We need a floor-mounted six-axis robot arm for customers who move engine blocks, axle housings and loaded pallets between machines. Today that takes a hoist and two people a shift. It has to carry 220 kg, gripper included, at a reach of 2,650 mm from the base swing axis to the wrist centre. The load's centre of mass can lie 200 mm in front of the tool flange and 150 mm off its axis. From base to flange the axes must cover ±180, 60 back to 80 forward, 95 up to 80 down, ±200, ±125 and ±360 degrees, at 120, 95, 95, 165, 150 and 200 degrees a second.

It should come back to the same point within 0.1 mm and work three shifts. It must hold its load when the power goes. If the control lets one of the first three axes overrun, something solid has to stop it. Keep the arm under 1,300 kg, because many customers have light lifting gear. There's coolant mist and splash about, so motors, plugs and gears need IP54. Supply is 400 V three-phase, and the control cabinet is a separate job. Existing grippers fit our house pattern: a 50 H7 centring bore, eleven M8 screws at 30-degree steps on a 140 mm circle with one place left free, and a 10 H7 pin on the same circle, 75 degrees anticlockwise from the free place seen from the tool.

We'd build 600 a year. It's a mid-priced machine: cost counts, but customers will pay for uptime. We're an iron foundry with a machine shop. We have no gear grinder, and no boring head for really large bores.

**Design reasoning**

**What the load asks of each joint**

The flange face lies 256 mm from the bend axis, so the load's centre is 456 mm ahead of that axis and 150 mm aside, a lever of 480 mm. Axes 4 and 5 each hold 220 × 9.81 × 0.48 = 1,036 N m, plus less than 100 N m of the arm's own weight. Axis 6 holds 220 × 9.81 × 0.15 = 324 N m.

With the forearm stretched out, the load lies up to 1,746 mm from axis 3, which makes 3.8 kN m. With the arm's weight I estimate 5.6 kN m at most. Axis 2 at full stretch has about 12.9 kN m to hold. The stretched arm carries about 7.1 kJ at 120 degrees a second.

**An open chain, not a parallel link**

A parallel link would bring drive 3 down to the shoulder and take up to 100 kg off the elbow. But the elbow must turn through 175 degrees against the lower arm. A parallelogram locks at 0 and 180, so it would work within 2.5 degrees of its dead points. I choose an open chain: base, turntable, lower arm, elbow housing, forearm, wrist body and flange. The lower arm stops 10 degrees short of level, so at 1,132 mm it would leave the reach 9 mm short. It is 1,142 mm long. At its limit of 80 degrees forward, the links give 260 + 1,142 × sin 80° + √(215² + 1,248²) = 2,651 mm of reach.

**Taking the weight off the shoulder**

The 12.9 kN m is twice what a reducer of 6.5 kN m should hold all day. A counterweight on a 1 m tail that takes off 8.2 kN m would weigh 8,200 / 9.81 = 836 kg, which breaks the mass limit. A nitrogen spring does it with about 15 kg. It pushes on a pin 132 mm from axis 2. At 80 degrees forward its lever is 131 mm and its force 63 kN, which gives 8.2 kN m. Its dead centre lies 14.5 degrees behind upright, so it also helps when the arm leans further back.

The lower arm is held from one side at both ends, which leaves the other side free for motors. The spring then works 130 mm from the middle of the shoulder's bearings and tilts them with 63 × 0.13 = 8.2 kN m. The reducer's taper rollers allow 22 kN m and 80 kN.

**Six drives and their ratios**

All six have servo motors with a brake and an absolute encoder, on cycloidal reducers whose own bearings carry the next link. I reckon with 80% efficiency.

- Axis 1: gears of 26 and 104 teeth before a 37.34 reducer make 149. At 3,000 rpm that is 120.5 degrees a second. The axis is upright and has only inertia to move.
- Axes 2 and 3: the motor sits in line with a reducer of 185 and 186. 45 N m × 186 × 0.8 = 6.7 kN m, so the reducer's 6.5 kN m is the limit. Top speed is about 97 degrees a second.
- Axis 4: 24 and 82 teeth before a reducer of 41 make 140. 11 × 140 × 0.8 = 1,232 N m and 193 degrees a second.
- Axis 5: a belt on 24 and 36 teeth before a reducer of 102 makes 153. The reducer's 1,300 N m is the limit; the speed is 176 degrees a second.
- Axis 6: 23 and 42 teeth before a reducer of 66 make 120.5, for 550 N m and 224 degrees a second.

**Wrist motors out at the wrist**

Motors 5 and 6 could sit behind the elbow and drive through nested shafts in the forearm. That couples the wrist axes and calls for long shafts and bevel gears. Out in front, the two motors weigh 12.8 and 6.2 kg and cost axis 3 about 200 N m, 3% of its rating. Motor 5 lies across the forearm, 259.5 mm behind the bend axis. Motor 6 sits on the wrist body beside the flange axis.

**Leads through the turning joints**

Twelve motor leads start in the base. Axes 1 and 4 turn furthest with leads across them, so their reducers are hollow and their motors stand aside. A steel tube in each keeps grease from the leads, and an acetal sleeve in one end of each tube guards against chafing. Clips on either side of axis 4 spread its 200 degrees over about 0.7 m. Past axes 2 and 3 the leads run in a 42 mm conduit outside the lower arm, with loops at both joints.

**A full turn and still a hard stop**

A fixed stop 24 mm thick and a nose 55 mm wide, at a radius of 306 mm, would take 79 / 306 rad = 15 degrees out of the turn. So the nose pushes a dog that slides 45 mm either way along a steel rod. It reaches the end about one degree past 180. There a mild steel sleeve folds at an estimated 110 kN over 57 mm. That takes 6.3 kJ, which is too little for the loaded arm at full speed. Axes 2 and 3 meet polyurethane buffers one degree past their ranges.

**Links from our own foundry**

At 600 a year patterns pay, and the links are curved, ribbed and hollow. Welding them would mean many formed plates and long seams. All six are sand-cast ductile iron, with cores where they are hollow. The forearm's shell is 11 mm thick. The lower arm is a box with one side open at the balancer's fork, so its inside corners at the shoulder hub have a 16 mm radius.

Large seats are milled round. On axes 2 and 3 the motor's pilot and the reducer's seat are cut in one set-up, to run true within 0.03 mm, because the input gear hangs on the motor shaft. Their run-out is measured on every casting until the process has shown that it holds it.

The spur gears are 16MnCr5, hobbed and case-hardened, and their flanks are ground outside. Cable tubes are turned C45, hardened under their seals. The tool flange, pins and stop rod are 42CrMo4. Conduit brackets are laser-cut 3 mm sheet. The belt cover is cast aluminium. Motors, reducers, balancer, belt, bearings, seals and connectors are bought.

**Assembly and service**

The stop goes into the base first. The turntable comes down with reducer 1 already under it and is bolted from below. Then follow the lower arm with reducer 2, the elbow with drives 3 and 4, and the forearm with its finished wrist. The balancer is pinned in and then charged, and the harness goes in last. The three separate shaft seals are pressed in from outside and renewed from there. Each gear case has a grease inlet on one side of the reducer and an outlet on the other.

**Check against the brief**

- Payload with the stated offset: met for holding torque in front of the robot; the tilting loads on reducers 1, 5 and 6 are still to be checked against their ratings. Axis 4 is tightest: holding at most 1,136 N m takes 1,136 / 140 = 8.1 of its motor's 11 N m. Raising the load has 1,232 N m for those 1,136, which rests on the assumed 80% and has to be measured. Over the back, axis 2 needs an estimated 7.6 kN m against 6.5 rated and 16 peak, so continuous work there misses the target. Do you need that? Then axis 2 must get a larger reducer and motor.
- Reach: met, at 2,651 mm with the lower arm at its forward limit.
- Ranges: met in the geometry. The leads' life in twist is to be tested.
- Speeds: met as top speeds, not at rated torque. Axis 1 has only 0.4% in hand and axes 2 and 3 about 2%.
- Repeating within 0.1 mm: to be tested. The 0.16 mm of backlash at wheel 1 alone makes 0.16 / 130 / 37.34 × 2,651 = 0.09 mm at the wrist centre, so the operating manual has precise points approached from one side.
- Three shifts: missed as drawn. I estimate fatigue factors of only 1.2 to 1.3 at the worst corners of the large castings, and they depend on the cast radii. A break there drops the load, so thicker walls or larger radii must raise them to the usual 1.5. A stress calculation of each casting has to show where, and by how much. The lives of the reducers, the balancer and the belt aren't shown either, and have to be worked out from their makers' ratings and a typical cycle. The pedestal's foot and the lower arm's shoulder hub are thick and hard to feed, so the first castings get ultrasonic tests there.
- Holding without power: met by calculation, but missed at axis 5 if its belt breaks. The shoulder brake holds 72 × 185 = 13.3 kN m, well over the 7.6 that a charged balancer leaves it at worst. With an empty one it has only 3% over the estimated 12.9, so that must be tested at full load. The control has to find a leak well before that. Once a shift it moves axis 2 slowly up and down, leaning well forward with a known load, and takes the mean of motor 2's torque, in which friction cancels out. A balancer that has lost a fifth of its push shows there as 1,640 / 185 = 8.9 N m, and the arm then stays stopped until it is recharged. In front of the robot, axis 2 is worst off at that loss about 60 degrees forward, where arm and load make some 12.0 kN m and a full balancer takes off 57 × 0.118 = 6.7. It then holds 12.0 - 0.8 × 6.7 = 6.6 kN m, just over its rated 6.5, so the control must stop the arm at a smaller loss, to be set once the links are weighed. A sudden loss adds up to 8,200 / 185 = 44 N m, and the control stops the arm at once when motor 2 strays 30 N m from what the move calls for. The brake of axis 5 holds through its belt, so a broken belt would let the wrist drop. Reducer 5's input shaft must get its own brake under a deeper belt cover, and a sensor that shuts it when the belt breaks. Holding takes 1,136 / 102 = 11.1 N m, and catching a falling wrist about twice that. How the shaft and the forearm carry that brake, and how its lead leaves the sealed belt room, has to be worked out.
- Overrun: missed as drawn. While motor 1 pushes with its peak of 115 × 149 × 0.8 / 0.306 = 45 kN, the folding sleeve has only (110 - 45) × 0.057 = 3.7 kJ for the arm's 7.1. It must take all 7.1 kJ itself, so fold at 7.1 / 0.057 = 125 kN plus those 45 kN, and a crush test must prove it. The abutments, the dog, reducer 1's bearings and the nose with its screws and dowel must bear those 170 kN, and have to be worked out for them first. On axes 2 and 3 the drives' peak alone presses on a buffer with up to 115 × 186 × 0.8 / 0.205 = 83 kN, and it isn't shown that the buffers take that. Buffers and stops must be worked out for it and for a full-speed crash at full load, which in any case calls for new buffers and an inspection.
- Mass: met as drawn, 1,120 kg. The changes still open on this list must stay within the other 180 kg.
- IP54: missed at the main connectors, and to be tested on motors, plugs and gear rooms. Base and forearm are open along the harness and drain, and the backs of the main connectors lie in that open base. Closed boxes with cable glands must cover them. The leads leave the connectors 17 mm apart, too close for glands, so their way from there to the harness clip has to be worked out anew.
- 400 V supply and gripper pattern: met, with 400 V motors, a 50 H7 bore, eleven M8 threads on a 140 mm circle, and on it a 10 H7 pin hole 75 degrees anticlockwise from the free place.
- 600 a year at a middle price: the processes suit the number; not costed, which must be done before release.

The model that follows doesn't yet have the stronger castings, the brake and sensor on reducer 5, the stronger stops, the boxes behind the connectors or the larger drive of axis 2. All hold up its release, except that drive, which waits for your answer.

design.py (build123d, millimetres) builds the pieces and their assembly, and ends with product, the parts list, where each made piece names the folder of its shop programs. Its other words: bodies: what moves as one, the first standing still; joins: how the copies of a body hold; joints: a tree, each at 0 in the pose drawn; stops: copies that meet at the end of a range; loops: pins that close a linkage; couples: gears, screws, belts and cables; followers: pushed along until they touch; cables: drawn only; order: each copy with the way it comes from, and how far; show: about six seconds of the product at work; stands: false if it is held, hung or bolted down; mounted: what a wall, door or bench holds; pushed: stays until it is moved on; yearly: how many are made in a year; spec: the ratings, loads, sizes and flows of such a product; drives: what moves each axis; tools: tool points with their payload; tolerances: datums, sizes and fits that matter, by piece. Part 1 of 5:

FILE: design.py
"""Six-axis heavy payload arm, 220 kg, 2650 mm reach."""
import functools
import math
from collections import defaultdict, namedtuple

from build123d import *


# ---------------------------------------------------------------- axes and pose
SHOULDER_OFFSET, SHOULDER_HEIGHT = 260, 645
ARM_LENGTH, ELBOW_OFFSET, FOREARM_LENGTH = 1142, 215, 1248
POSE = {2: -27, 3: 1.5, 5: 25}
RANGE = {1: (-180, 180), 2: (-60, 80), 3: (-95, 80), 4: (-200, 200), 5: (-125, 125), 6: (-360, 360)}
SPEED = {1: 120, 2: 95, 3: 95, 4: 165, 5: 150, 6: 200}

X, Y, Z = Vector(1, 0, 0), Vector(0, 1, 0), Vector(0, 0, 1)
SHOULDER = Vector(-SHOULDER_OFFSET, 0, SHOULDER_HEIGHT)
ARM = Pos(SHOULDER) * Rot(0, -POSE[2], 0)
ELBOW = ARM * Pos(0, 0, ARM_LENGTH) * Rot(0, -POSE[3], 0)
FORE = ELBOW * Pos(0, 0, ELBOW_OFFSET)
WRIST = FORE * Pos(-FOREARM_LENGTH, 0, 0) * Rot(0, -POSE[5], 0)

# ---------------------------------------------------------------- threads
PITCH = {3: 0.5, 4: 0.7, 5: 0.8, 6: 1, 8: 1.25, 10: 1.5, 12: 1.75, 16: 2}
CLEAR = {3: 3.4, 4: 4.5, 5: 5.5, 6: 6.6, 8: 9, 10: 11, 12: 13.5, 16: 18}  # ISO 273, medium; M16 takes the whole-number drill
HEAD = {3: (5.5, 2.5), 4: (7, 3), 5: (8.5, 4), 6: (10, 5), 8: (13, 6), 10: (16, 8), 12: (18, 10), 16: (24, 14)}  # across, key
SINK = {6: 11, 8: 14.5, 10: 17.5, 12: 20, 16: 26}
BUTTON = {5: (9.5, 3), 8: (14, 5)}  # ISO 7380: across, key
CONE_HEAD, NUT = {6: 13.7, 10: 22.5}, {5: (8, 4.7), 6: (10, 5.2), 8: (13, 6.8)}  # countersinks for ISO 10642; across flats, height
WASHER = {6: (6.4, 12, 1.6), 8: (8.4, 16, 1.6), 10: (10.5, 20, 2), 12: (13, 24, 2.5)}  # ISO 7089
LEAD = 0.8  # lead-in of every seat and spigot
PLUG_D, PLUG_PITCH, PLUG_SINK, PLUG_RING = 12, 1.5, (20, 5), (12.2, 16, 1.5)  # DIN 908 on a DIN 7603 ring
SPRING_WASHER = (6.1, 11.8, 1.6)  # DIN 127 for M6
TAPER_PLUG = (10, 14, 2)  # DIN 906: its length, the countersink that it lies under, and how deep
DOWELS = {6: (16, 10), 8: (20, 12), 16: (40, 20)}  # ISO 8734: length, and how far it is pressed in
TIGHT, SLIP = {6: 5.98, 8: 7.98, 16: 15.97}, {8: 8.02, 16: 16.02}  # reamers for the hole that keeps a dowel (P7), and for the one that slips over it (F7)
ZERO_MARK = (3, 2.5)  # a drilled spot on either side of each joint; the two stand in line at that axis's zero
Clip = namedtuple("Clip", "d band thick liner screw")  # rubber-lined P-clips, each the size of the bundle that it grips
CLIP40, CLIP30, CLIP20, CLIP16 = Clip(40, 15, 1, 1.8, 6), Clip(30, 15, 1, 1.8, 6), Clip(20, 15, 1, 1.8, 6), Clip(16, 12, 0.8, 1.5, 5)
CLIP_SCREW = {5: 12, 6: 16}

# ---------------------------------------------------------------- bought drive units
Plug = namedtuple("Plug", "thread pitch engaged d length block rise")  # block and rise: half the width of its socket, and its axis over the motor
M23, M40 = Plug(23, 1, 8, 28, 50, 14, 18), Plug(40, 1.5, 10, 46, 80, 22, 26)
Motor = namedtuple("Motor", "frame pilot circle screw flange body cap shaft reach collar key end sockets plug_way o_ring")
LARGE = Motor(176, 114.3, 200, 12, 18, 246, 22, 35, 55, 5, (10, 8, 32, 5), 12, [(0, -190, M40), (0, -230, M23)], -Y, (118, 2))
MEDIUM = Motor(126, 110, 145, 8, 14, 200, 35, 22, 58, 5, (6, 6, 32, 3.5), 8, [(-26, -186, M23), (26, -186, M23)], Z, (113, 1.5))
SMALL = Motor(88, 80, 100, 6, 10, 204, 0, 16, 45, 4, (5, 5, 25, 3), 6, [(15, -176, M23), (-15, -152, M23)], Z, (82, 1.5))
STUB5, STUB6 = MEDIUM._replace(key=(6, 6, 20, 3.5)), MEDIUM._replace(shaft=20, key=(6, 6, 18, 3.5))  # keyed ends of the wrist reducers' input shafts
PILOT_HEIGHT, SEAM = 3, 0.8
END_WASHER, END_DEPTH = {12: (44, 4), 8: (28, 3), 6: (22, 2)}, {12: 28, 8: 19, 6: 16}

# Cycloidal reducers stand on their mounting face: the spigot points to -z, the output to +z.
# bearing: the one that locates the input shaft; way: radius and angle of the grease way through the carrier; dowel: diameter, radius and angle of the output's pin.
Reducer = namedtuple("Reducer", "flange thick spigot back body front out face circle screws screw sunk out_circle out_screws out_screw bore carrier race o_ring bearing way dowel")
RV1 = Reducer(520, 30, 450, 13, 440, 82, 400, 92, 490, 16, 12, 0, 300, 12, 16, 141, -2, 410, (264, 3), (130, 165, 18), (120, 180), (8, 150, 0))
RV2 = Reducer(330, 30, 290, 60, 288, 65, 252, 85, 310, 16, 12, 0, 204, 16, 16, 53, -51, 270, (118, 2), None, (113, -90), (8, 102, 90))  # axes 2 and 3
RV4 = Reducer(294, 29, 246, 70, 236, 45, 205, 55, 270, 16, 10, 11, 165, 12, 12, 101, -58, 223, (140, 2), (90, 115, 13), (64, 45), (8, 82.5, 195))
RV5 = Reducer(202, 30, 166, 18, 166, 36, 140, 48, 184, 16, 8, 9, 104, 9, 12, 31, -9, 150, (78, 2), (25, 47, 12), (32, 100), (6, 52, 260))
RV6 = Reducer(188, 19, 156, 20, 158, 45, 130, 52, 174, 16, 6, 7, 92, 9, 10, 35, -10, 140, (66, 2), (30, 47, 9), (28, 60), (6, 46, 180))
OUTPUT_DEPTH, INPUT_SEAT, O_RING, RV2_GROUP = {16: 30, 12: 25, 10: 22}, 8, (3, 6), (12, 28.5)
INPUT2_LENGTH, INPUT2_SEAT, INPUT2_SCREW = 179, 128, 100  # the input gear of axes 2 and 3, and the screw that draws it home
RV_RATIO = {1: 37.34, 2: 185, 3: 186, 4: 41, 5: 102, 6: 66}  # axis 2 is driven by its reducer's case, which takes one off the ratio

SEAL1, SEAL4, SEAL5 = (75, 95, 10), (60, 80, 8), (30, 47, 7)  # DIN 3760; each goes in last, from outside, and is renewed from there
SEAL_LEAD = {75: (2.3, 6), 60: (2, 5.5), 30: (1.4, 4)}  # DIN 3760: depth and length of the cone on a shaft's end that opens the lip
BEARING1, BEARING4, BEARING5, GEAR_SPIGOT = (100, 125, 13), (70, 90, 10), (35, 62, 14), 37  # 6820, 6814 and 6007 carry the input shafts' outer ends in the castings
BEARING_PRESS, BEARING_FLOAT = 0.02, 1  # the inner rings turn under the load, and are pressed against a shoulder (k5); the outer ones slide in their seats (H7), so far off the floor

# O-rings, as bore and cord, shut the gear rooms at the motors' flanges, the reducers' output faces, grease ways 2 and 3 and the cable tubes
WAY_RING, TUBE1_RING, TUBE4_RING, TUBE_RING_AT = (12, 2), (70, 3), (57, 2), 12
GLAND = {1.5: (2, 1.15), 2: (2.65, 1.5), 3: (4.15, 2.3)}  # width and depth of a cord's groove, for a squeeze of 23 to 25%

# First stages: module, teeth, face width, length, bore, hub, and how deep the end washer is sunk
Gear = namedtuple("Gear", "module teeth face length bore hub sunk", defaults=[0])
PINION1, WHEEL1 = Gear(2.5, 26, 22, 63, LARGE.shaft, 52, 12), Gear(2.5, 104, 20, 20, BEARING1[0] + 6, 0)
PINION4, WHEEL4 = Gear(2, 24, 26, 54, MEDIUM.shaft, 36), Gear(2, 82, 22, 22, BEARING4[0] + 4, 0)
PINION6, WHEEL6 = Gear(2, 23, 22, 42, SMALL.shaft, 30), Gear(2, 42, 22, 22, STUB6.shaft, 0)
BACKLASH = 0.08  # off each gear. A gear grinder finishes the hardened flanks to ISO 1328 grade 6; they are hobbed to that size here
WHEEL1_SCREWS, WHEEL4_SCREWS, WHEEL_THREAD = (122, 6, 8), (86, 6, 6), 22  # circle, count, thread; depth of the threads
WHEEL1_RISE, WHEEL4_RISE, WHEEL6_RISE = 21, 89, 34  # from the reducer's mounting face
CENTRES1, CENTRES4, CENTRES6 = (p.module * (p.teeth + w.teeth) / 2 for p, w in ((PINION1, WHEEL1), (PINION4, WHEEL4), (PINION6, WHEEL6)))
BELT_PITCH, BELT_WIDTH, BELT_TEETH, BELT_CENTRES, BELT_Y = 8, 30, 95, 259.5, 191
MOTOR_PULLEY, INPUT_PULLEY, PULLEY_SUNK = (24, 61), (36, 38), 6  # teeth, length

# ---------------------------------------------------------------- base
FOOT, FOOT_CORNER, PAD_FROM, PAD_TOP, PLATE = 338, 46, 177, 38, (10, 32)  # half width, cut corner
CONE = [(290, 20), (290, 65), (225, 175), (225, 235), (240, 235), (240, 283)]
BASE_WALL, BASE_DECK = 17, (200, 235)
ANCHOR, ANCHOR_D, DOWEL_AT, DOWEL_D = (240, 305), 22, 274, 12
LIFTING, LIFTING_D = [(204, 310), (232, 232), (310, 204)], 16  # in each corner pad, the threads of a fork pocket or of a swivel hoist ring
REAR_BOX, REAR_TOP, REAR_WALL = [(100, 184), (318, 184), (365, 220), (450, 220)], 204, 14
REAR_X, PANEL, PANEL_Z, PANEL_T, GASKET_T, GASKET_GAP = 450, (424, 180), 108, 4, 1, 0.85
PANEL_SCREWS = [(y, z) for y in (-198, -66, 66, 198) for z in (-78, 78)]
CONNECTORS, CONNECTOR_HOLES, CONNECTOR_CUT, CONNECTOR_BACK = [(-116, -40), (-116, 40)], (130, 32), (112, 36), 16  # power and signal, size 24B
EARTH_AT, BASE_EARTH = (20, -40), Vector(95, 0, BASE_DECK[0])  # on the connector plate and under the deck
REAR_FLOOR = PLATE[0] + REAR_WALL
GRIP_X, GRIP_FOOT, GRIP_REACH, GRIP_WIDTH, GRIP_SCREWS = -10, 26, 152, 64, 36  # the bracket behind the connectors that takes the harness's pull
SIDE_BOX, SIDE_TOP, HATCH, HATCH_Z, HATCH_T = 125, 156, (232, 112), 94, 2  # battery hatch
SIDE_WALL, GLAND_AT = (274, 282), (-8, 74)  # the wall that shuts the battery's room, and the gland in it
HATCH_SCREWS = [(x, z) for x in (-106, 106) for z in (-46, 46)]
BOARD, BOARD_X, BOARD_HOLES, STANDOFF, STANDOFF_D = (90, 56, 1.6), -42, (80, 46), 8, 4.2
BOARD_PLUGS, PIN_PITCH = [(32, 0), (-8, 14)], 2.5  # battery and encoder plugs on the board
PACK, PACK_X, PACK_HOLES = (56, 54, 28), 50, 68
# The stop of axis 1. The turntable's nose pushes a dog along a rod, square to its face from either side, until the crush sleeve before it meets an abutment.
# A sleeve folds at about 110 kN over 57, which takes 6.3 kJ; the loaded arm at full speed has 7.1, and its motor's push comes on top. Sleeves are renewed after a crash
DOG_AT, DOG_TRAVEL, DOG_T, DOG_HUB, DOG_BORE = Vector(306, 0, 238), 45, 24, (50, 14), 35.5
DOG_HORN, DOG_FOOT, DOG_LIFT = (-11, 24, 49), 34, 0.5  # from the rod: front, back and top of the horn; half the foot that keeps it upright, and its play
CRUSH, CRUSH_FLOOR, CRUSH_PRESS, STOP_PAD = (56, 94), 4, 0.06, (34, 56, 3)  # the sleeve's outside and length; the rubber washer that quiets it, tight on the rod
ROD, ROD_SEAT, ROD_FLOAT, TRACK, TRACK_Z = 35, 8, 0.3, (76, 136), REAR_TOP + 4
ABUTMENT_Y, ABUTMENT_T, ABUTMENT_RIB = DOG_T // 2 + CRUSH[1] + DOG_TRAVEL + STOP_PAD[2], 26, 74
ABUTMENT_SIDE = [(250, REAR_TOP - 2), (364, REAR_TOP - 2), (352, 264, 5), (258, 264, 5)]
KEEPER, KEEPER_SCREWS = (80, 40, 8), (56, 8)  # shuts the rod in
TUBE1, TUBE4 = (SEAL1[0], 65, 120, 8, 216), (SEAL4[0], 52, 96, 6, 239)  # cable tubes: outside, bore, flange, its thickness, length
TUBE1_SCREWS, TUBE4_SCREWS, WEAR_SLEEVE = (100, 4, 6), (80, 4, 6), (4, 30, 4)  # sleeve: wall, length, collar
BARB, BARB_AT, BARB_GROOVE = 0.5, 24, (4.15, 0.6)  # the sleeve snaps into a groove in its tube

# ---------------------------------------------------------------- turntable
SKIRT = [(262, 289), (290, 289), (290, 310), (270, 327), (270, 370)]
RING_SEAT, GEAR_ROOM, DECK, MOTOR1_Z, THROAT_Z = 327, (420, 372), (362, 388), 416, 410
CHEEK_R, CHEEK_Y, CHEEK_CUP, MOTOR2_Y, MOTOR_BOSS = 182, (-62, 44), (340, 34, 300), 48, 262
PEDESTAL_X, PEDESTAL_Y, PEDESTAL_WEB = (-345, -98), (-84, 70), 14
BALANCER_Y, TAIL_GAP, TAIL_WALL, TAIL_X, TAIL_TOP = -203, 100, 22, 287, 596
DRAINS = [(x, BALANCER_Y + y) for x in (248, 272) for y in (-16, 0, 16)] + [(-298, 92), (-286, 110)]  # in the tail's trough and behind the cheek
TAIL_Y = BALANCER_Y - TAIL_GAP / 2 - TAIL_WALL
TAIL_PIN, TAIL_SCREW_Z, TAIL_BOSS = Vector(330, BALANCER_Y, 492), 84, (36, 42)
TAIL_WINDOW, TAIL_CLAMP, TAIL_CLAMP_PITCH = (85, 455, 110), Vector(150, -300, 416), 42
TAIL_STEP, TAIL_SLANT, TAIL_PLATE, TAIL_HOLDER = 38, 30, (12, -40, -184), -128  # dog-leg plate: its ends and bend along x from the screws
SEGMENT, SEGMENT_NOSE, SEGMENT_T, SEGMENT_SCREWS = (257, 290, 30), [(290, 48), (308, 55), (340, 38)], 20, (276, (-25, -9, 9, 25))  # the nose's width at each reach
SEGMENT_HEEL, SEGMENT_PIN = (246, 5, 9), 16  # behind the dowel the segment reaches in between two of the reducer's screws
BUFFER, FRONT_BUFFER, BUFFER_SEAT, BUFFER_R, BUFFER_Y, STOP_FACET, STOP_BLOCK_Z = (50, 40), (40, 22), 4, (226, 217), -34, 33, 508  # radii in front and behind
STOP_LAND = (3, 219)  # the iron behind the front buffer: so many degrees past the range it meets the arm, out to this radius

# ---------------------------------------------------------------- lower arm
HUB2_R, HUB2_Y, HUB3_R, HUB3_Y, RECESS3, HUB3_FLOOR = 178, (-76, -154), 159, -168, 274, -243
HUB2_FLOOR, CHEEK_GAP = HUB2_Y[0] - RV2.back - 6, 7
PIN_OFFSET, PIN_D, LUG_R, FORK_Y, PIN_HEAD, PIN_SCREWS = 132, 50, 80, (-262, -292), (92, 6), (74, 3, 6)
FORK_LAND, LAND_BLEND, PULLER = (70, 3), 8, (12, 24)  # the machined lands of the fork, the inner one's foot on the hub, and the thread by which the pin is drawn
ARM_WALL, ARM_BEVEL = 12, (16, 13, 6, 11, 16)  # the bevel at each corner of the rim
ARM_FRONT = [(-206, 30), (-183, 112), (-160, 205), (-137, 335), (-119, 490), (-106, 690), (-110, 860), (-132, 995), (-153, 1110)]  # x, z
ARM_REAR = [(160, 1110), (146, 995), (126, 860), (118, 690), (123, 490), (135, 330), (140, 262)]
ARM_HEEL = [(112, 206), (48, 186), (6, 138), (-22, 65)]
ARM_OUTER = [(-285, -120), (-289, 60), (-300, 200), (-320, 335), (-343, 500), (-360, 700), (-354, 860), (-336, 985), (-302, 1142), (-270, 1310)]  # y, z
ARM_INNER = [(-8, 215), (-20, 275), (-60, 360), (-110, 465), (-152, 585), (-183, 705), (-202, 830), (-206, 910), (-194, 1000), (HUB3_Y, 1095)]
POST_Y, POST_Z, POST_SCREWS = -369, (302, 858), 56
CLAMP_STEP, CLAMP_T, CLAMP_WIDTH, HOLDER_RISE, HOLDER_SCREWS, HOLDER_FOOT, CONDUIT = 42, 3, 80, 32, 64, 8, 42
ARM_ROOT_FRONT = [(-166, -75), (-182, -20), (-177, 30), (-157, 112), (-140, 205)]  # x, z inside the front wall, which thickens toward the shoulder hub
ARM_ROOT_REAR = [(111, 330), (114, 230), (122, 130)]  # likewise inside the rear wall
HUB2_BACK_R, HUB2_BLEND = CHEEK_R + 26, 16  # the shoulder hub within the beam, and the inside corners about it
ARM_PAD, ARM_PAD_HOLES = Vector(-79, -313, 198), (25, 35)
HUB_COVER_SCREWS = [(93, 135), (66, -72)]  # radius, angle
STOP3_R, STOP3_Y, STOP3_TOP, STOP3_BLEND = 205, -150, -124, 10

# ---------------------------------------------------------------- balancer
BALANCER_D, EYE, EYE_GAP, TUBE_LENGTH, BOOT_D, ROD_D, PISTON_D, STROKE = 88, (112, 44), 58, 440, 96, 65, 72, (-150, 6)
NECK, PISTON, ROD_BORE, EYE_BEARING = 66, (384, 408), 53, (90, 28, 60, 57.5)  # the bearing's outside and width, then those of its spacers
FRONT_PIN = (ARM * Pos(-PIN_OFFSET, BALANCER_Y, 0)).position
BALANCER_LENGTH = (TAIL_PIN - FRONT_PIN).length
BRACKET_T, BRACKET_SEAT, REAR_PIN_LENGTH, REAR_PIN_SCREWS, FRONT_PIN_LENGTH = TAIL_WALL + (TAIL_GAP - EYE_GAP) // 2, 15, 120, 34, 112
BRACKET_EDGE = [(0, 103, 0), (22, 101, 8), (30, 70, 20), (95, 12, 10)]  # half the outline, from the tail's end

# ---------------------------------------------------------------- elbow housing
ELBOW_R, ELBOW_Y, MOTOR3_Y = 170, (-118, -26), -22
BARREL_R, BARREL_X, BARREL_ROOM, MOTOR4_X, MOTOR4_ANGLE = 150, (-306, -163), 126, -160, -20
ELBOW_CLAMP, ELBOW_CLAMP_SCREWS, SHELF_Z, SHELF_Y = Vector(-146, -157, 202), 38, 224, -255
USER_BOSS, DRESS = Vector(-262, 158, 200), (70, 42, 76)  # dress bracket: width, foot, leg
LUG3_ANGLES = ((127, 157), (34, 57))
LUG3_BLEND = 8  # at the front lug's foot
LUG3_BACK, LUG3_BUTTRESS = -90, -65  # how far the iron reaches behind the front and the rear lug
WEB_BLEND, RIB_BLEND = 10, 8  # inside corners of the front web on the hub, and of the side wall and its rib on the barrel

# ---------------------------------------------------------------- forearm
ROOT_X, ROOT_D, ROOT_T, ROOT_BORE, ROOT_SCREWS = -388, 274, 22, 188, (248, 16, 10)
ROOT_GRIP, ROOT_LAND, ROOT_BLEND = 20, 21, 6  # the flange under the screws' milled lands, and their size
ADAPTER_T, ADAPTER_RECESS, ADAPTER_SPIGOT = 31, 4, 5
FOREARM_ROWS = [(-400, 0, 112, 112), (-470, 0, 106, 106), (-560, 0, 99, 99), (-660, 0, 94, 94), (-760, 0, 96, 95), (-850, 0, 104, 100),
                (-930, 6, 116, 103), (-1000, 20, 126, 102), (-1060, 44, 114, 95), (-1105, 70, 88, 78), (-1136, 96, 58, 50)]  # x, centre y, half y, half z
FOREARM_WALL, WRIST_R, CHEEK5_Y, MOTOR5_Y, MOTOR5_SLIDE = 11, 103, (123, 170), 144, 6
MOTOR5_X, MOTOR5_SEAT, MOTOR5_HEADS = -FOREARM_LENGTH + BELT_CENTRES, 125, (17.5, 10)
CORE_HOLE_X, CORE_HOLE_D = -830, 94
RIM = [(-828, -122), (-870, -80), (-935, -46), (-1005, -20), (-1060, 10), (-1110, 45), (-1150, 78)]  # x, y of the pocket's mouth
COVER_X, COVER_R, COVER_FLANGE, COVER_HEIGHT, COVER_WALL = (-FOREARM_LENGTH, -975), 86, 6, 52, 6
COVER_LENGTH, COVER_DOME, COVER_SCREW_R = COVER_X[1] - COVER_X[0], 136, 77
COVER_ENDS = ((0, 0), (COVER_LENGTH, 0))
JACK_X, JACK_BLOCK, JACK_RISE = -1073, (16, 46, 18), 8  # belt tensioner

# ---------------------------------------------------------------- wrist
HUB5_R, HUB5_Y, HUB5_FLOOR, WRIST_COVER, WRIST_COVER_SCREWS = 93, (12, 79), 55, (200, 3), (168, 4, 5)
NOSE_R, NOSE_X, NOSE_RIM, MOTOR6_X = 95, -183, 22, -103
NECK_BLEND = 10  # between the neck and the gear room's back wall, behind motor 6
FLANGE_D, FLANGE_T, FLANGE_FLAT, FLANGE_BORE, FLANGE_POCKET, FLANGE_RECESS = 164, 24, 79, 50, 14, 3
FLANGE_CIRCLE, FLANGE_THREAD, FLANGE_PIN = 140, 8, 10
KIDNEYS, KIDNEY_R, KIDNEY_W, KIDNEY_SPAN, KIDNEY_SCREW = (0, 120, 240), RV6.out_circle / 2, 28, 30, 28


# ---------------------------------------------------------------- sketching and placing
def aim(at, way, x=None):
    """A place whose z points along way."""
    way = Vector(way).normalized()
    return Plane(Vector(at), x_dir=x or (Y if abs(way.X) > 0.99 else X - way * way.X), z_dir=way).location


def spot(place, x=0, y=0, z=0):
    return (place * Pos(x, y, z)).position


def way_of(place, way=Z):
    return spot(place, *way) - place.position


def polar(radius, angle):
    return radius * math.cos(math.radians(angle)), radius * math.sin(math.radians(angle))


def ring(place, d, count, z=0, start=0):
    return [spot(place, *polar(d / 2, start + k * 360 / count), z) for k in range(count)]


def corners(w, h):
    return [(u * w / 2, v * h / 2) for u, v in ((-1, -1), (1, -1), (1, 1), (-1, 1))]


def outline(points):
    """A face through (u, v) corners; a third number rounds that corner."""
    runs, flat = [], [Vector(p[0], p[1]) for p in points]
    for k, point in enumerate(points):
        here, radius = flat[k], point[2] if len(point) > 2 else 0
        a, b = (flat[k - 1] - here).normalized(), (flat[(k + 1) % len(flat)] - here).normalized()
        half = math.acos(max(-1, min(1, a.dot(b)))) / 2
        runs.append([here + a * (radius / math.tan(half)), here + (a + b).normalized() * (radius / math.sin(half) - radius), here + b * (radius / math.tan(half))] if radius else [here])
    edges = []
    for run, following in zip(runs, runs[1:] + runs[:1]):
        if len(run) == 3:
            edges.append(Edge.make_three_point_arc(*run))
        if (run[-1] - following[0]).length > 1e-6:
            edges.append(Edge.make_line(run[-1], following[0]))
    return Face(Wire(edges))


def panel(w, h, r=0, at=(0, 0)):
    return outline([(at[0] + u, at[1] + v, r) for u, v in corners(w, h)])


def disc(d, at=(0, 0)):
    return Face(Wire.make_circle(d / 2, Plane((at[0], at[1], 0))))


def obround(a, b, d):
    a, b = Vector(*a), Vector(*b)
    along = (b - a).normalized() * (d / 2)
    side = Z.cross(along)
    return Face(Wire([Edge.make_line(a - side, b - side), Edge.make_three_point_arc(b - side, b + along, b + side),
                      Edge.make_line(b + side, a + side), Edge.make_three_point_arc(a + side, a - along, a - side)]))


def flowing(*runs):
    """A face bounded by runs of points: three or more make a spline, and straight lines join the runs."""
    edges = [Edge.make_spline([Vector(*p) for p in run]) for run in runs if len(run) > 2]
    edges += [Edge.make_line(Vector(*run[0]), Vector(*run[1])) for run in runs if len(run) == 2]
    edges += [Edge.make_line(Vector(*a[-1]), Vector(*b[0])) for a, b in zip(runs, runs[1:] + runs[:1]) if a[-1] != b[0]]
    return Face(Wire(edges))


def along_x(face, start, end, mode=Mode.ADD):
    return extrude(Plane.YZ.offset(start) * face, amount=end - start, dir=X, mode=mode)


def along_y(face, start, end, mode=Mode.ADD):
    return extrude(Plane.XZ.offset(-start) * face, amount=end - start, dir=Y, mode=mode)


def along_z(face, start, end, mode=Mode.ADD, place=Location()):
    return extrude(place * Pos(0, 0, start) * face, amount=end - start, dir=way_of(place), mode=mode)


def spun(profile, place=Location(), mode=Mode.ADD):
    """Revolves a closed (radius, height) profile about the z of place."""
    return revolve(place * (Plane.XZ * outline(profile)), axis=Axis(place.position, way_of(place)), mode=mode)


def sleeve(bore, outside, start, end):
    return [(bore / 2, start), (outside / 2, start), (outside / 2, end), (bore / 2, end)]


def blend(builder, radius, where=lambda at: True):
    """Rounds the inside corners that the last feature has made."""
    sides = defaultdict(list)
    for face in builder.faces():
        for edge in face.edges():
            sides[edge].append(face)

    def hollow(edge):
        a, b = (face.normal_at(edge @ 0.5) for face in sides[edge])
        return a.dot(b) < 0.99 and builder.part.is_inside(edge @ 0.5 + (a - b).normalized() * 0.2)

    fillet([edge for edge in builder.edges(Select.NEW) if len(sides[edge]) == 2 and where(edge @ 0.5) and hollow(edge)], radius)


def core(face, start, end, radius, along=along_y):
    """A cored pocket, rounded at its floor, which lies at end."""
    with BuildPart(mode=Mode.PRIVATE) as pocket:
        along(face, start, end)
        fillet(pocket.faces().sort_by({along_x: Axis.X, along_y: Axis.Y, along_z: Axis.Z}[along])[-(end > start)].edges(), radius)
    return pocket.part


# ---------------------------------------------------------------- machined features
# way points out of the metal. A Flat is a faced pad, a Seat a bored recess, a Slot a milled oblong, a Mouth the lead-in of a bore that is cut from its other end.
# A Land is an upright face that looks along face; the flank of an end mill cuts it, from the corner at out along run.
Flat = namedtuple("Flat", "name at way size")
Seat = namedtuple("Seat", "name at way d depth fit", defaults=[False])
Slot = namedtuple("Slot", "name at way d depth travel blind", defaults=[False])
Mouth = namedtuple("Mouth", "name at way d depth", defaults=[LEAD])
Land = namedtuple("Land", "name at way face run d size", defaults=[12, 60])
Holes = namedtuple("Holes", "name at way d depth kind pitch jig", defaults=["drill", None, False])  # drill, sink, ream, blind ream, tap, tap through, cone
POINT, JIG_POINT = math.tan(math.radians(20)), math.tan(math.radians(31))  # of 140 degree carbide drills, and of the 118 degree ones that go through a jig


def tap_drill(holes):
    pitch = holes.pitch or PITCH[holes.d]
    return round(holes.d - pitch + 0.01, 1), pitch


def cutter_profile(cut):
    r, depth = cut.d / 2, cut.depth
    if isinstance(cut, Mouth):
        return [(0, 0), (r + depth, 0), (r, -depth), (0, -depth)]
    if isinstance(cut, Seat):
        mouth = [(r + LEAD, 0), (r, -LEAD)] if cut.fit else [(r, 0)]
        return [(0, 0), *mouth, (r, -depth), (0, -depth)]
    if cut.kind == "cone":
        return [(0, 0), (r, 0), (0, -r)]
    point, run_out = (JIG_POINT, 0.5) if cut.jig else (POINT, 1)
    if cut.kind == "blind ream":
        return [(0, 0), (r, 0), (r, -depth), (r - 0.1, -depth), (r - 0.1, -depth - run_out), (0, -depth - run_out - (r - 0.1) * point)]
    if cut.kind == "tap":
        core, pitch = tap_drill(cut)
        return [(0, 0), (r, 0), (r, -depth), (core / 2, -depth), (core / 2, -depth - 3 * pitch), (0, -depth - 3 * pitch - core / 2 * point)]
    return [(0, 0), (r, 0), (r, -depth), (0, -depth - (r * point if cut.kind == "drill" else 0))]


def in_jig(holes):
    return [hole._replace(jig=True) for hole in holes]


def machine(cuts):
    """Takes seats, slots and holes out of the part that is being built."""
    tools = []
    for cut in cuts:
        if isinstance(cut, Slot):
            tool = Solid.extrude(obround((-cut.travel / 2, 0), (cut.travel / 2, 0), cut.d), -Z * cut.depth)
        elif isinstance(cut, Land):
            tools.append(aim(cut.at + cut.face * (cut.d / 2), cut.way, cut.run) * Solid.extrude(obround((0, 0), (cut.size, 0), cut.d), Z * cut.size))
            continue
        elif not isinstance(cut, Flat):
            tool = Solid.revolve(Plane.XZ * outline(cutter_profile(cut)), 360, Axis.Z)
        else:
            continue
        tools += [aim(at, cut.way) * tool for at in ([cut.at] if isinstance(cut, (Seat, Mouth)) else cut.at)]
    add(tools, mode=Mode.SUBTRACT, clean=False)


def tapped(name, at, way, d, engaged):
    return Holes(name, at, way, d, math.ceil(engaged + 1.6 * PITCH[d]), "tap")


def sunk(name, at, way, d, thick):
    return [Holes(name, at, way, CLEAR[d], thick), Holes(name, at, way, SINK[d], d + 1, "sink")]


def countersunk(name, at, way, d, thick):
    return [Holes(name, at, way, CLEAR[d], thick), Holes(name, at, way, CONE_HEAD[d], 0, "cone")]


def port(name, at, way, passage):
    """A grease port: spot face, thread and the passage behind it."""
    floor = [p - way * PLUG_SINK[1] for p in at]
    return [Holes(name, at, way, *PLUG_SINK, "sink"), Holes(name, floor, way, PLUG_D, 15, "tap", PLUG_PITCH), Holes(name, at, way, 10.5, passage)]


def taper_port(name, at, way, passage):
    """A grease port whose plug lies under the surface."""
    return in_jig([Holes(name, [at], way, PLUG_D, TAPER_PLUG[0] + TAPER_PLUG[2] + 3, "tap", PLUG_PITCH), Holes(name, [at], way, 10.5, passage), Holes(name, [at], way, TAPER_PLUG[1], 0, "cone")])


def dowel_holes(name, at, way, d):
    return Holes(name, at, way, TIGHT[d], DOWELS[d][1] + 1, "blind ream")


def zero_mark(at, way):
    return Holes("Zero mark", [Vector(at)], way, *ZERO_MARK)


def clip_sizes(clip):
    """The height of a P-clip's bundle, which runs along y, and the x of its screw."""
    rise = clip.d / 2 + clip.thick + clip.liner
    return rise, rise + HEAD[clip.screw][0] / 2 + 1


def clip_hole(name, clip, place):
    return tapped(name, [spot(place, clip_sizes(clip)[1])], way_of(place), clip.screw, CLIP_SCREW[clip.screw] - 2 * clip.thick)


def face_groove(o_ring, place):
    bore, cord = o_ring
    width, depth = GLAND[cord]
    spun(sleeve(bore, bore + 2 * width, -depth, 0), place, Mode.SUBTRACT)


def output_rings(rv):
    """The O-rings of a reducer's output face, each with its place; the grease way lies inside the large ring, or has a ring of its own."""
    return [(rv.o_ring, Pos(0, 0, rv.face))] + [(WAY_RING, Pos(*polar(*rv.way), rv.face))] * (rv is RV2)


def motor_screws(motor, place, z=0):
    return ring(place, motor.circle, 4, z, 45)


def motor_seat(name, motor, place, through, wall):
    out = -way_of(place)
    return [Seat(name + " pilot", place.position, out, motor.pilot, PILOT_HEIGHT + 1, True), Seat(name + " shaft way", place.position, out, through, wall),
            Holes(name + " screws", motor_screws(motor, place), out, motor.screw, wall, "tap through")]


def large_motor_seat(name, place, wall):
    """The pilot is bored through the wall from the reducer's side, in one set-up with the reducer's seat, so that the two run true."""
    out = -way_of(place)
    return [Seat(name + " pilot", spot(place, z=wall), -out, LARGE.pilot, wall + 3), Mouth(name + " pilot", place.position, out, LARGE.pilot),
            tapped(name + " screws", motor_screws(LARGE, place), out, LARGE.screw, 17)]


def case_screws(rv, place, z=0):
    return ring(place, rv.circle, rv.screws, z, 180 / rv.screws)


def output_screws(rv, place, z):
    if rv is RV6:  # three groups between the crankshafts
        return [spot(place, *polar(KIDNEY_R, group + k * KIDNEY_SCREW), z) for group in KIDNEYS for k in (-1, 0, 1)]
    if rv is RV2:  # four groups, which leave room for the motor's screws, the dowel and the grease way
        return [spot(place, *polar(rv.out_circle / 2, group + side * a), z) for group in range(0, 360, 90) for side in (-1, 1) for a in RV2_GROUP]
    return ring(place, rv.out_circle, rv.out_screws, z, 15 if rv is RV1 else 0)


def case_dowel(rv, place):
    """The mouth of the hole in the link that the case is screwed to, with z along the pin."""
    return place * Pos(rv.circle / 2, 0, 0)


def output_dowel(rv, place):
    return place * aim((*polar(*rv.dowel[1:]), rv.face), -Z)


def case_seat(name, rv, place, engaged):
    out = way_of(place)
    return [Seat(name + " spigot", place.position, out, rv.spigot, rv.back + 3, True), tapped(name + " case screws", case_screws(rv, place), out, rv.screw, engaged),
            dowel_holes(name + " dowel", [case_dowel(rv, place).position], out, rv.dowel[0])]


def output_seat(name, rv, place, depth):
    out = -way_of(place)
    return [Seat(name + " output", spot(place, z=rv.face - depth), out, rv.out, depth, True), dowel_holes(name + " dowel", [output_dowel(rv, place).position], out, rv.dowel[0])]


def bearing_seats(name, place, bearing, seal, wall):
    """A ball bearing's seat, and the bore behind it that takes a shaft seal from the wall's far side; the z of place points out of the metal."""
    out, depth = way_of(place), bearing[2] + BEARING_FLOAT
    return [Seat(name + " bearing", place.position, out, bearing[1], depth, True), Seat(name + " seal", spot(place, z=-depth), out, seal[1], wall - depth, True),
            Mouth(name + " seal", spot(place, z=-wall), -out, seal[1])]


# Where the drive units sit, each in the frame of the link that carries it
RV1_AT = aim((0, 0, RING_SEAT), -Z)
MOTOR1_AT = aim((0, CENTRES1, MOTOR1_Z), -Z, X)
RV2_AT = aim((0, HUB2_Y[0], 0), Y)
RV2_ON_CHEEK = Pos(SHOULDER) * RV2_AT
MOTOR2_AT = aim(SHOULDER + Y * MOTOR2_Y, -Y, X)
RV3_AT = aim((0, ELBOW_Y[0], 0), -Y)
RV3_ON_ARM = Pos(0, 0, ARM_LENGTH) * RV3_AT
MOTOR3_AT = aim((0, MOTOR3_Y, 0), -Y, -X)
RV4_AT = aim((BARREL_X[0], 0, ELBOW_OFFSET), -X)
MOTOR4_OUT = Vector(0, *polar(1, MOTOR4_ANGLE))
MOTOR4_AT = aim(Vector(MOTOR4_X, 0, ELBOW_OFFSET) + MOTOR4_OUT * CENTRES4, -X, X.cross(MOTOR4_OUT))
RV5_AT = aim((-FOREARM_LENGTH, CHEEK5_Y[0], 0), -Y)
RV5_ON_WRIST = aim((0, CHEEK5_Y[0], 0), -Y)
MOTOR5_AT = aim((MOTOR5_X, MOTOR5_Y, 0), Y, X)
RV6_AT = aim((NOSE_X, 0, 0), -X)
MOTOR6_AT = aim((MOTOR6_X, -CENTRES6, 0), -X, -Z)
BEARING1_AT = aim(Z * GEAR_ROOM[1], -Z)
BEARING4_AT = RV4_AT * Pos(0, 0, BEARING4[2] - BARREL_ROOM)
BEARING5_GAP = 5
BEARING5_AT = RV5_AT * Pos(0, 0, -RV5.back - BEARING5_GAP)
SEAL1_AT, SEAL4_AT, SEAL5_AT = aim(Z * THROAT_Z, -Z), aim((MOTOR4_X, 0, ELBOW_OFFSET), -X), aim((-FOREARM_LENGTH, CHEEK5_Y[1], 0), -Y)

# Where the leads are clipped on the castings
DECK_CLIP, WALL_CLIP = aim((48, -114, 432), Z, Vector(*polar(1, 25))), aim((-34, 52, 560), -Y, X)
ELBOW_CLIP, FOREARM_CLIP, RIM_CLIP = aim((-92, -78, 239), Z, X), aim((-800, -63, 0), Y, Z), aim((-1030, -12, 74), -Y, Z)
WRIST_CLIP = aim((0, HUB5_Y[0] - WRIST_COVER[1], clip_sizes(CLIP16)[1] - WRIST_COVER_SCREWS[0] / 2), -Y, -Z)


# ================================================================ base
QUARTERS = [lambda x, y: (x, y), lambda x, y: (-y, x), lambda x, y: (-x, -y), lambda x, y: (y, -x)]
ROD_END = DOG_AT + Y * (ABUTMENT_Y + ABUTMENT_T)
KEEPER_AT = aim(ROD_END - Z * 4, Y)
KEEPER_HOLES = [(k * KEEPER_SCREWS[0] / 2, KEEPER_SCREWS[1]) for k in (-1, 1)]


@functools.cache
def base_casting():
    with BuildPart() as abutments:  # of the stop: a wall, with a rib on either side of the crush sleeve
        along_y(outline(ABUTMENT_SIDE), ABUTMENT_Y - ABUTMENT_RIB, ROD_END.Y)
        along_x(outline([(ABUTMENT_Y - ABUTMENT_RIB, 190), (ROD_END.Y, 190), (ROD_END.Y, 270), (ABUTMENT_Y, 270), (ABUTMENT_Y - ABUTMENT_RIB, REAR_TOP + 4)]), 240, 370, Mode.INTERSECT)
        along_z(panel(CRUSH[0] + 16, 100, 5, (DOG_AT.X, ABUTMENT_Y - 50)), 190, 270, Mode.SUBTRACT)
        along_z(panel(200, 200, 0, (DOG_AT.X, ABUTMENT_Y)), REAR_TOP - 6, REAR_TOP)
        blend(abutments, 3)
        along_z(outline([(240, 60), (396, 60), (396, ROD_END.Y - 50), (346, ROD_END.Y), (240, ROD_END.Y)]), REAR_TOP - 5, 270, Mode.INTERSECT)
        mirror(about=Plane.XZ)
    with BuildPart() as rear:
        along_z(outline([(x, -y, 6) for x, y in REAR_BOX] + [(x, y, 6) for x, y in REAR_BOX[::-1]]), PLATE[0], REAR_TOP)
        fillet(rear.faces().sort_by(Axis.Z)[-1].edges(), 4)
    with BuildPart() as body:
        spun([(0, 20), CONE[0], (*CONE[1], 20), (*CONE[2], 20), *CONE[3:5], (*CONE[5], 3), (0, CONE[5][1])])
        add(rear.part)
        blend(body, 6, lambda at: at.Z > CONE[0][1] + 1)
        along_y(outline([(-SIDE_BOX, PLATE[0] + 2), (SIDE_BOX, PLATE[0] + 2), (SIDE_BOX, SIDE_TOP, 6), (-SIDE_BOX, SIDE_TOP, 6)]), 150, FOOT + 2)
        blend(body, 6, lambda at: at.Z > CONE[0][1] + 1)
    corner = [(FOOT, FOOT - FOOT_CORNER, 20), (FOOT - FOOT_CORNER, FOOT, 20)]
    plate = outline([(*turn(x, y), r) for turn in QUARTERS for x, y, r in corner])
    pads = [outline([(*turn(x, y), r) for x, y, r in [(PAD_FROM, PAD_FROM, 0), (FOOT, PAD_FROM, 0), *corner, (PAD_FROM, FOOT, 0)]]) for turn in QUARTERS]
    with BuildPart() as foot:  # the plate, blended into cone and boxes
        along_z(panel(1000, 1000), *PLATE)
        add(body.part)
        blend(foot, 5)
        along_z(plate, PLATE[0], PAD_TOP, Mode.INTERSECT)
        fillet([edge for edge in foot.edges().filter_by_position(Axis.Z, PLATE[1], PLATE[1]) if min(edge.center().X, edge.center().Y) < 1 - FOOT], 3)
    with BuildPart() as anchors:  # the pads, blended into the cone
        for pad in pads:
            along_z(pad, 0, PAD_TOP + 10)
        spun([(CONE[0][0] - 2, PAD_TOP + 20), (CONE[0][0] - 2, PAD_TOP, 8), (2 * FOOT, PAD_TOP), (2 * FOOT, PAD_TOP + 20)], mode=Mode.SUBTRACT)
        fillet([edge for edge in anchors.edges().filter_by_position(Axis.Z, PAD_TOP, PAD_TOP) if math.hypot(edge.center().X, edge.center().Y) > FOOT + 50], 3)
    with BuildPart() as base:
        add([body.part, foot.part, anchors.part, abutments.part])
        along_z(panel(*TRACK, 8, (DOG_AT.X, 0)), REAR_TOP - 2, TRACK_Z)
        blend(base, 3)
        along_x(outline([(220, 190), (SKIRT[1][0], 236), (SKIRT[1][0], 255, 2), (220, 255)]), -10, 10)  # lug for the zero mark
        # cored rooms
        ceiling = BASE_DECK[0] - 3
        spun([(0, -1), (290 - BASE_WALL, -1), (290 - BASE_WALL, 60, 20), (225 - BASE_WALL, 170, 20), (225 - BASE_WALL, ceiling, 12), (0, ceiling)], mode=Mode.SUBTRACT)
        spun([(0, BASE_DECK[1] + 6), (RV1.body / 2 + 6, BASE_DECK[1] + 6, 4), (RV1.body / 2 + 6, 290), (0, 290)], mode=Mode.SUBTRACT)
        room = [(100, 164), (322, 164), (371, 206), (REAR_X - 16, 206)]
        add(core(outline([(x, -y, 12) for x, y in room] + [(x, y, 12) for x, y in room[::-1]]), REAR_FLOOR, REAR_TOP - REAR_WALL - 8, 8, along_z), mode=Mode.SUBTRACT)
        along_x(panel(PANEL[0] - 54, PANEL[1] - 48, 10, (0, PANEL_Z)), REAR_X - 20, REAR_X + 1, Mode.SUBTRACT)
        for span in ((170, SIDE_WALL[0]), (SIDE_WALL[1], FOOT - 16)):
            along_y(panel(2 * SIDE_BOX - 28, 106, 10, (0, 89)), *span, Mode.SUBTRACT)
        along_y(panel(HATCH[0] - 42, HATCH[1] - 40, 10, (0, HATCH_Z)), FOOT - 20, FOOT + 3, Mode.SUBTRACT)
    return base.part


HATCH_Y = FOOT + 2
ANCHORS = [Vector(u * a, v * b, PAD_TOP) for u, v in corners(2, 2) for a, b in (ANCHOR, ANCHOR[::-1])]
LIFTING_HOLES = [Vector(*turn(*p), PAD_TOP) for turn in QUARTERS for p in LIFTING]
PANEL_AT = aim((REAR_X + GASKET_GAP, 0, PANEL_Z), X)
HATCH_AT = aim((0, HATCH_Y + GASKET_GAP, HATCH_Z), Y)
GLAND_IN = aim((GLAND_AT[0], SIDE_WALL[0], GLAND_AT[1]), -Y)
TUBE1_AT = aim((0, 0, BASE_DECK[0]), Z)
BASE_PORT = (Vector(-CONE[2][0], 0, 216), -X)

BASE_CUTS = [
    Flat("Feet", Vector(), -Z, (2 * FOOT, 2 * FOOT)),
    Seat("Bolt face", Z * (BASE_DECK[0] - 3), -Z, 340, 3),
    Seat("Cable tube bore", Z * (BASE_DECK[1] + 6), Z, TUBE1[0], BASE_DECK[1] - BASE_DECK[0] + 10, True),  # bored with the reducer's seat, so that the seal runs true on the tube
    Mouth("Cable tube bore", TUBE1_AT.position, -Z, TUBE1[0]),
    Holes("Reducer 1 output screws", output_screws(RV1, RV1_AT, RING_SEAT - BASE_DECK[0]), -Z, CLEAR[16], 41),
    tapped("Cable tube screws", ring(TUBE1_AT, *TUBE1_SCREWS[:2], start=45), -Z, 6, 12),
    tapped("Earth screw", [BASE_EARTH], -Z, 6, 14),
    *output_seat("Reducer 1", RV1, RV1_AT, 6),
    Holes("Anchor holes", [p - Z * PAD_TOP for p in ANCHORS], -Z, ANCHOR_D, PAD_TOP + 1),
    Holes("Anchor spot faces", ANCHORS, Z, 40, 1, "sink"),
    Holes("Dowel holes", [Vector(u, v, 0) for u, v in corners(2 * DOWEL_AT, 2 * DOWEL_AT)], -Z, DOWEL_D, PAD_TOP + 1, "ream"),
    Holes("Grease riser", [Vector(*polar(*RV1.way), BASE_DECK[1])], Z, 13, 26),
    Holes("Lifting threads", [p - Z * PAD_TOP for p in LIFTING_HOLES], -Z, LIFTING_D, PAD_TOP, "tap through"),
    Holes("Lifting spot faces", LIFTING_HOLES, Z, 30, 1, "sink"),
    Flat("Stop dog track", Vector(DOG_AT.X, 0, TRACK_Z), Z, TRACK),
    *in_jig([Holes("Stop rod bore", [ROD_END], Y, DOG_BORE, ROD_END.Y + ABUTMENT_Y + ROD_SEAT)]),
    tapped("Keeper screws", [spot(KEEPER_AT, *p) for p in KEEPER_HOLES], Y, 8, 12),
    Flat("Connector face", Vector(REAR_X, 0, (PLATE[0] + REAR_TOP) / 2), X, (440, REAR_TOP - PLATE[0] + 1)),
    Holes("Connector plate screws", [Vector(REAR_X, y, PANEL_Z + z) for y, z in PANEL_SCREWS], X, 6, 10, "tap"),
    Flat("Hatch face", Vector(0, HATCH_Y, 84), Y, (2 * SIDE_BOX, 144)),
    Holes("Hatch screws", [spot(HATCH_AT, *p, -GASKET_GAP) for p in HATCH_SCREWS], Y, 6, 12, "tap"),
    Holes("Battery gland", [spot(GLAND_IN, z=SIDE_WALL[0] - SIDE_WALL[1])], Y, PLUG_D, SIDE_WALL[1] - SIDE_WALL[0], "tap through", PLUG_PITCH),
    *taper_port("Grease inlet 1", *BASE_PORT, 108),
    zero_mark((0, SKIRT[1][0], 248), Y),
]


def make_base():
    with BuildPart() as base:
        add(base_casting())
        machine(BASE_CUTS)
    return base.part


# ================================================================ turntable
def shoulder_stop(lean, side, height, radius):
    """The place of a buffer's foot, such that the arm's stop facet meets its top at that lean."""
    facet = Pos(SHOULDER) * Rot(0, lean + side * STOP_FACET, 0)
    return aim(spot(facet, side * height, BUFFER_Y, radius), way_of(facet, X) * -side)


def side_view(point):
    return point.X, point.Z


FRONT_STOP = shoulder_stop(-RANGE[2][1] - 1, -1, FRONT_BUFFER[1], BUFFER_R[0])
REAR_STOP_TOP = spot(shoulder_stop(-RANGE[2][0] + 1, 1, BUFFER[1], BUFFER_R[1]), z=BUFFER[1])
STOP_POST_AT = Pos(round(REAR_STOP_TOP.X), BUFFER_Y, STOP_BLOCK_Z)
STOP_POST, POST_D, POST_SEAT, POST_SCREW = round(REAR_STOP_TOP.Z - 2 - BUFFER[1] - STOP_BLOCK_Z), 48, 2, 100
MARK2 = SHOULDER + Vector(-CHEEK_R - 5, -52, 0)
TAIL_SCREWS = [Vector(TAIL_X, BALANCER_Y + side * TAIL_GAP / 2, TAIL_PIN.Z + z) for side in (-1, 1) for z in (-TAIL_SCREW_Z, TAIL_SCREW_Z)]


def deck_slab():
    """More of the deck than there is: a wall is blended into it, and the rim is trimmed afterwards."""
    along_z(panel(1000, 1000), *DECK)


def shoulder_support():
    """The cheek on its pedestal: two flared walls and a rib, joined by a web."""
    (front, rear), (near, far) = PEDESTAL_X, CHEEK_Y
    with BuildPart() as support:
        along_x(outline([(-92, DECK[0]), (near, 448, 120), (near, 590), (far, 590), (far, 502, 50), (226, DECK[0])]), -440, rear)
        along_z(outline([(-440, -130), (rear, -130), (rear, 240), (-176, 240), (-286, 58, 30), (-440, 58)]), DECK[0], 590, Mode.INTERSECT)
        deck_slab()
        blend(support, 20, lambda at: at.Z > DECK[1] - 1)
        along_y(outline([(front, 300), (front, 420, 90), (-429, 590), (-520, 590), (-520, 300)]), -200, 200, Mode.SUBTRACT)
        along_z(outline([(-440, 0), (-352, 62), (-440, 62)]), 420, 600, Mode.SUBTRACT)
        spun([(0, 0), (CHEEK_R, 0), (CHEEK_R, far - near, 26), (0, far - near)], aim(SHOULDER + Y * near, Y))
        # the front stop: a seat for the buffer, and the land behind it
        land = [side_view(shoulder_stop(-RANGE[2][1] - STOP_LAND[0], -1, 0, radius).position) for radius in (CHEEK_R - 10, STOP_LAND[1])]
        seat = [(*side_view(spot(FRONT_STOP, u, 0, w)), r) for u, w, r in ((7, 0, 0), (-23, 0, 3), (-23, -32, 4))]
        along_y(outline([*land, *seat, (-390, 503, 90), (-349, 432), (-340, 500)]), near, BUFFER_Y + 26)
        blend(support, 5)
        along_z(disc(FRONT_BUFFER[0] + 8), 0, 30, Mode.SUBTRACT, FRONT_STOP)
        top = STOP_BLOCK_Z + POST_SEAT  # the rear stop
        along_y(outline([(rear - 14, 400), (rear, 400), (rear, 430, 30), (-62, 458, 60), (6, 472, 6), (6, top, 3), (rear, top, 12), (rear, 530), (rear - 14, 530)]), near, BUFFER_Y + 29)
        blend(support, 5)
    return support.part


def far_tail_cheek():
    """It is led round the cable throat to the shoulder, on a plinth that it shares with the throat and motor 1."""
    (y0, y1), (w0, w1), end, pad = (BALANCER_Y + TAIL_GAP / 2, BALANCER_Y + TAIL_GAP / 2 + TAIL_WALL), (52, 69), TAIL_X + 20, LARGE.frame / 2 + 12
    with BuildPart() as cheek:
        deck_slab()
        along_z(outline([(-140, -46), (-70, -46, 30), (-30, -76, 50), (44, -76, 50), (90, -40, 14), (176, y0 - 13, 40), (end + 30, y0 - 13), (end + 30, y1 + 14), (208, y1 + 14, 30), (pad, 56, 60),
                         (pad, CENTRES1 + pad, 28), (-pad, CENTRES1 + pad, 28), (-pad, 100, 16), (-140, 100)]), DECK[1] - 2, THROAT_Z)
        fillet(cheek.faces().sort_by(Axis.Z)[-1].edges(), 6)
        fillet(cheek.faces().filter_by(Plane.XY).sort_by(Axis.Z)[1].inner_wires()[0].edges(), 12)
        along_z(outline([(end, y0), (end, y1), (198, y1, 30), (72, w1, 70), (-98, w1, 30), (-124, 36, 8), (-124, -10), (-106, -10), (-106, w0, 50), (50, w0, 90), (186, y0, 40)]), DECK[1] - 2, 740)
        blend(cheek, 6)
        along_z(disc(SEAL1[1] + 7), THROAT_Z, THROAT_Z + 10, Mode.SUBTRACT)
        along_y(outline([(-160, 760), (-50, TAIL_TOP + 8, 90), (400, TAIL_TOP + 8), (400, 760)]), -200, 200, Mode.SUBTRACT)
        along_z(panel(112, 100, 40), -30, 30, Mode.SUBTRACT, aim((104, -6, 496), (0.84, 0.55, 0), Vector(0.55, -0.84, 0)))
    return cheek.part


def near_tail_cheek():
    with BuildPart() as cheek:
        along_y(outline([(-84, DECK[0] + 2), (TAIL_X + 20, DECK[0] + 2), (TAIL_X + 20, TAIL_TOP), (165, TAIL_TOP, 210), (15, 512, 230)]), TAIL_Y, TAIL_Y + TAIL_WALL)
        fillet([e for e in cheek.edges().filter_by(Plane.XZ) if e.center().Z > 400 and e.center().X < TAIL_X - 1], 7)
        deck_slab()
        blend(cheek, 10, lambda at: at.Z > DECK[1] - 1)
        along_y(disc(TAIL_WINDOW[2], TAIL_WINDOW[:2]), TAIL_Y - 20, TAIL_Y + 40, Mode.SUBTRACT)  # cable window
    return cheek.part


@functools.cache
def turntable_casting():
    front, ring_r = PEDESTAL_X[0], SKIRT[3][0]
    with BuildPart() as nose:  # three ribs under the deck's nose
        along_y(outline([(front, DECK[0] + 4), (front, DECK[0]), (-286, 302), (-230, 302), (-230, DECK[0] + 4)]), -110, 110)
        along_z(outline([(front, -82), (-259, -82, 10), (-246, -104), (-240, -82), (-244, 68), (-251, 90), (-263, 68, 10), (front, 68)]), 300, DECK[1], Mode.INTERSECT)
        along_z(disc(2 * SKIRT[0][0] + 4), 300, DECK[1], Mode.SUBTRACT)
        for y in (-39, 25):
            add(core(panel(42, 48, 12, (y, DECK[0] - 26)), -360, -ring_r - 2, 5, along_x), mode=Mode.SUBTRACT)
    parts = [shoulder_support(), far_tail_cheek(), near_tail_cheek()]
    with BuildPart() as table:
        add(parts)
        for pocket in ([(-272, DECK[1], 44), (-214, DECK[1], 12), (-214, 460, 12), (-276, 453, 80), (-338, 476, 10)], [(-192, DECK[1], 12), (-122, DECK[1], 12), (-122, 508, 12), (-192, 462, 12)]):
            add(core(outline(pocket), -130, PEDESTAL_WEB, 8), mode=Mode.SUBTRACT)
        add(core(outline([(-264, CHEEK_Y[1], 14), (-124, CHEEK_Y[1], 14), (-124, 230), (-152, 230)]), 560, DECK[1], 12, along_z), mode=Mode.SUBTRACT)  # between the buttresses
        spun([(0, 340), (ring_r, 340), (ring_r, DECK[0], 8), (ring_r + 20, DECK[0]), (ring_r + 20, SKIRT[4][1]), (0, SKIRT[4][1])])
        along_z(outline([(-520, PEDESTAL_Y[0]), (front, PEDESTAL_Y[0]), (-84, TAIL_Y, 20), (TAIL_X, TAIL_Y), (TAIL_X, -60, 60), (268, 150, 200), (100, 276, 150), (-120, 276, 150), (front, PEDESTAL_Y[1]), (-520, PEDESTAL_Y[1])]), 300, 900, Mode.INTERSECT)
        along_z(panel(200, 400, 0, (front - 100, 0)), 300, DECK[1], Mode.SUBTRACT)
        spun([(0, RING_SEAT - 3), (SKIRT[0][0] - 3, RING_SEAT - 3), (SKIRT[0][0] - 3, SKIRT[0][1]), SKIRT[1], (*SKIRT[2], 4), (*SKIRT[3], 8), (ring_r, 345), (0, 345)])
        add(nose.part)
        along_y(disc(MOTOR_BOSS, side_view(SHOULDER)), CHEEK_Y[1] - 2, MOTOR2_Y)
        for p in TAIL_SCREWS:  # bosses of the brackets' screws
            along_x(obround((p.Y, p.Z), (p.Y, DECK[1] - 4), TAIL_BOSS[0]) if p.Z < TAIL_PIN.Z else disc(TAIL_BOSS[0], (p.Y, p.Z)), TAIL_X - TAIL_BOSS[1], TAIL_X)
            blend(table, 4)
        along_z(panel(42, 20, 6, (12, 0)), DECK[1] - 4 - DECK_CLIP.position.Z, 0, place=DECK_CLIP)
        blend(table, 4)
        along_y(outline([(-366, 760), (-366, 801, 3), (-330, 801), (-330, 760)]), 2, CHEEK_Y[1] - 3)  # block on the cheek's rim, and the scallop beside it
        along_z(disc(30, (-356, -8)), 790, 830, Mode.SUBTRACT)
        along_x(panel(16, 16, 2, (MARK2.Y, MARK2.Z)), MARK2.X, MARK2.X + 9)
        along_z(panel(LARGE.frame + 4, LARGE.frame + 4, 32, (0, CENTRES1)), DECK[1] - 4, MOTOR1_Z)
        along_y(obround((TAIL_CLAMP.X, TAIL_CLAMP.Z - 21), (TAIL_CLAMP.X, TAIL_CLAMP.Z + 26), 22), TAIL_CLAMP.Y, TAIL_Y + 5)
        blend(table, 4)
        # gear room of axis 1 and the cup round reducer 2
        spun([(0, 300), (GEAR_ROOM[0] / 2, 300), (GEAR_ROOM[0] / 2, GEAR_ROOM[1], 8), (0, GEAR_ROOM[1])], mode=Mode.SUBTRACT)
        cup = HUB2_Y[0] + RV2.face - 6 - CHEEK_Y[0]
        mouth, step, inner = CHEEK_CUP
        spun([(0, -10), (mouth / 2, -10), (mouth / 2, step, 4), (inner / 2, step + 4), (inner / 2, cup, 8), (0, cup)], aim(SHOULDER + Y * CHEEK_Y[0], Y), Mode.SUBTRACT)
    return table.part


SEGMENT_HOLES = [Vector(*polar(SEGMENT_SCREWS[0], 180 + a), SKIRT[0][1]) for a in SEGMENT_SCREWS[1]]
SEGMENT_DOWEL = aim((-SEGMENT_SCREWS[0], 0, SKIRT[0][1]), -Z)
TAIL_CLAMP_SCREWS = [TAIL_CLAMP + Z * (k * TAIL_CLAMP_PITCH / 2) for k in (-1, 1)]
TABLE_PORT, CHEEK_PORT = (Vector(-110, -130, DECK[1]), Z), (spot(RV2_ON_CHEEK, *polar(*RV2.way), MOTOR2_Y - HUB2_Y[0]), Y)
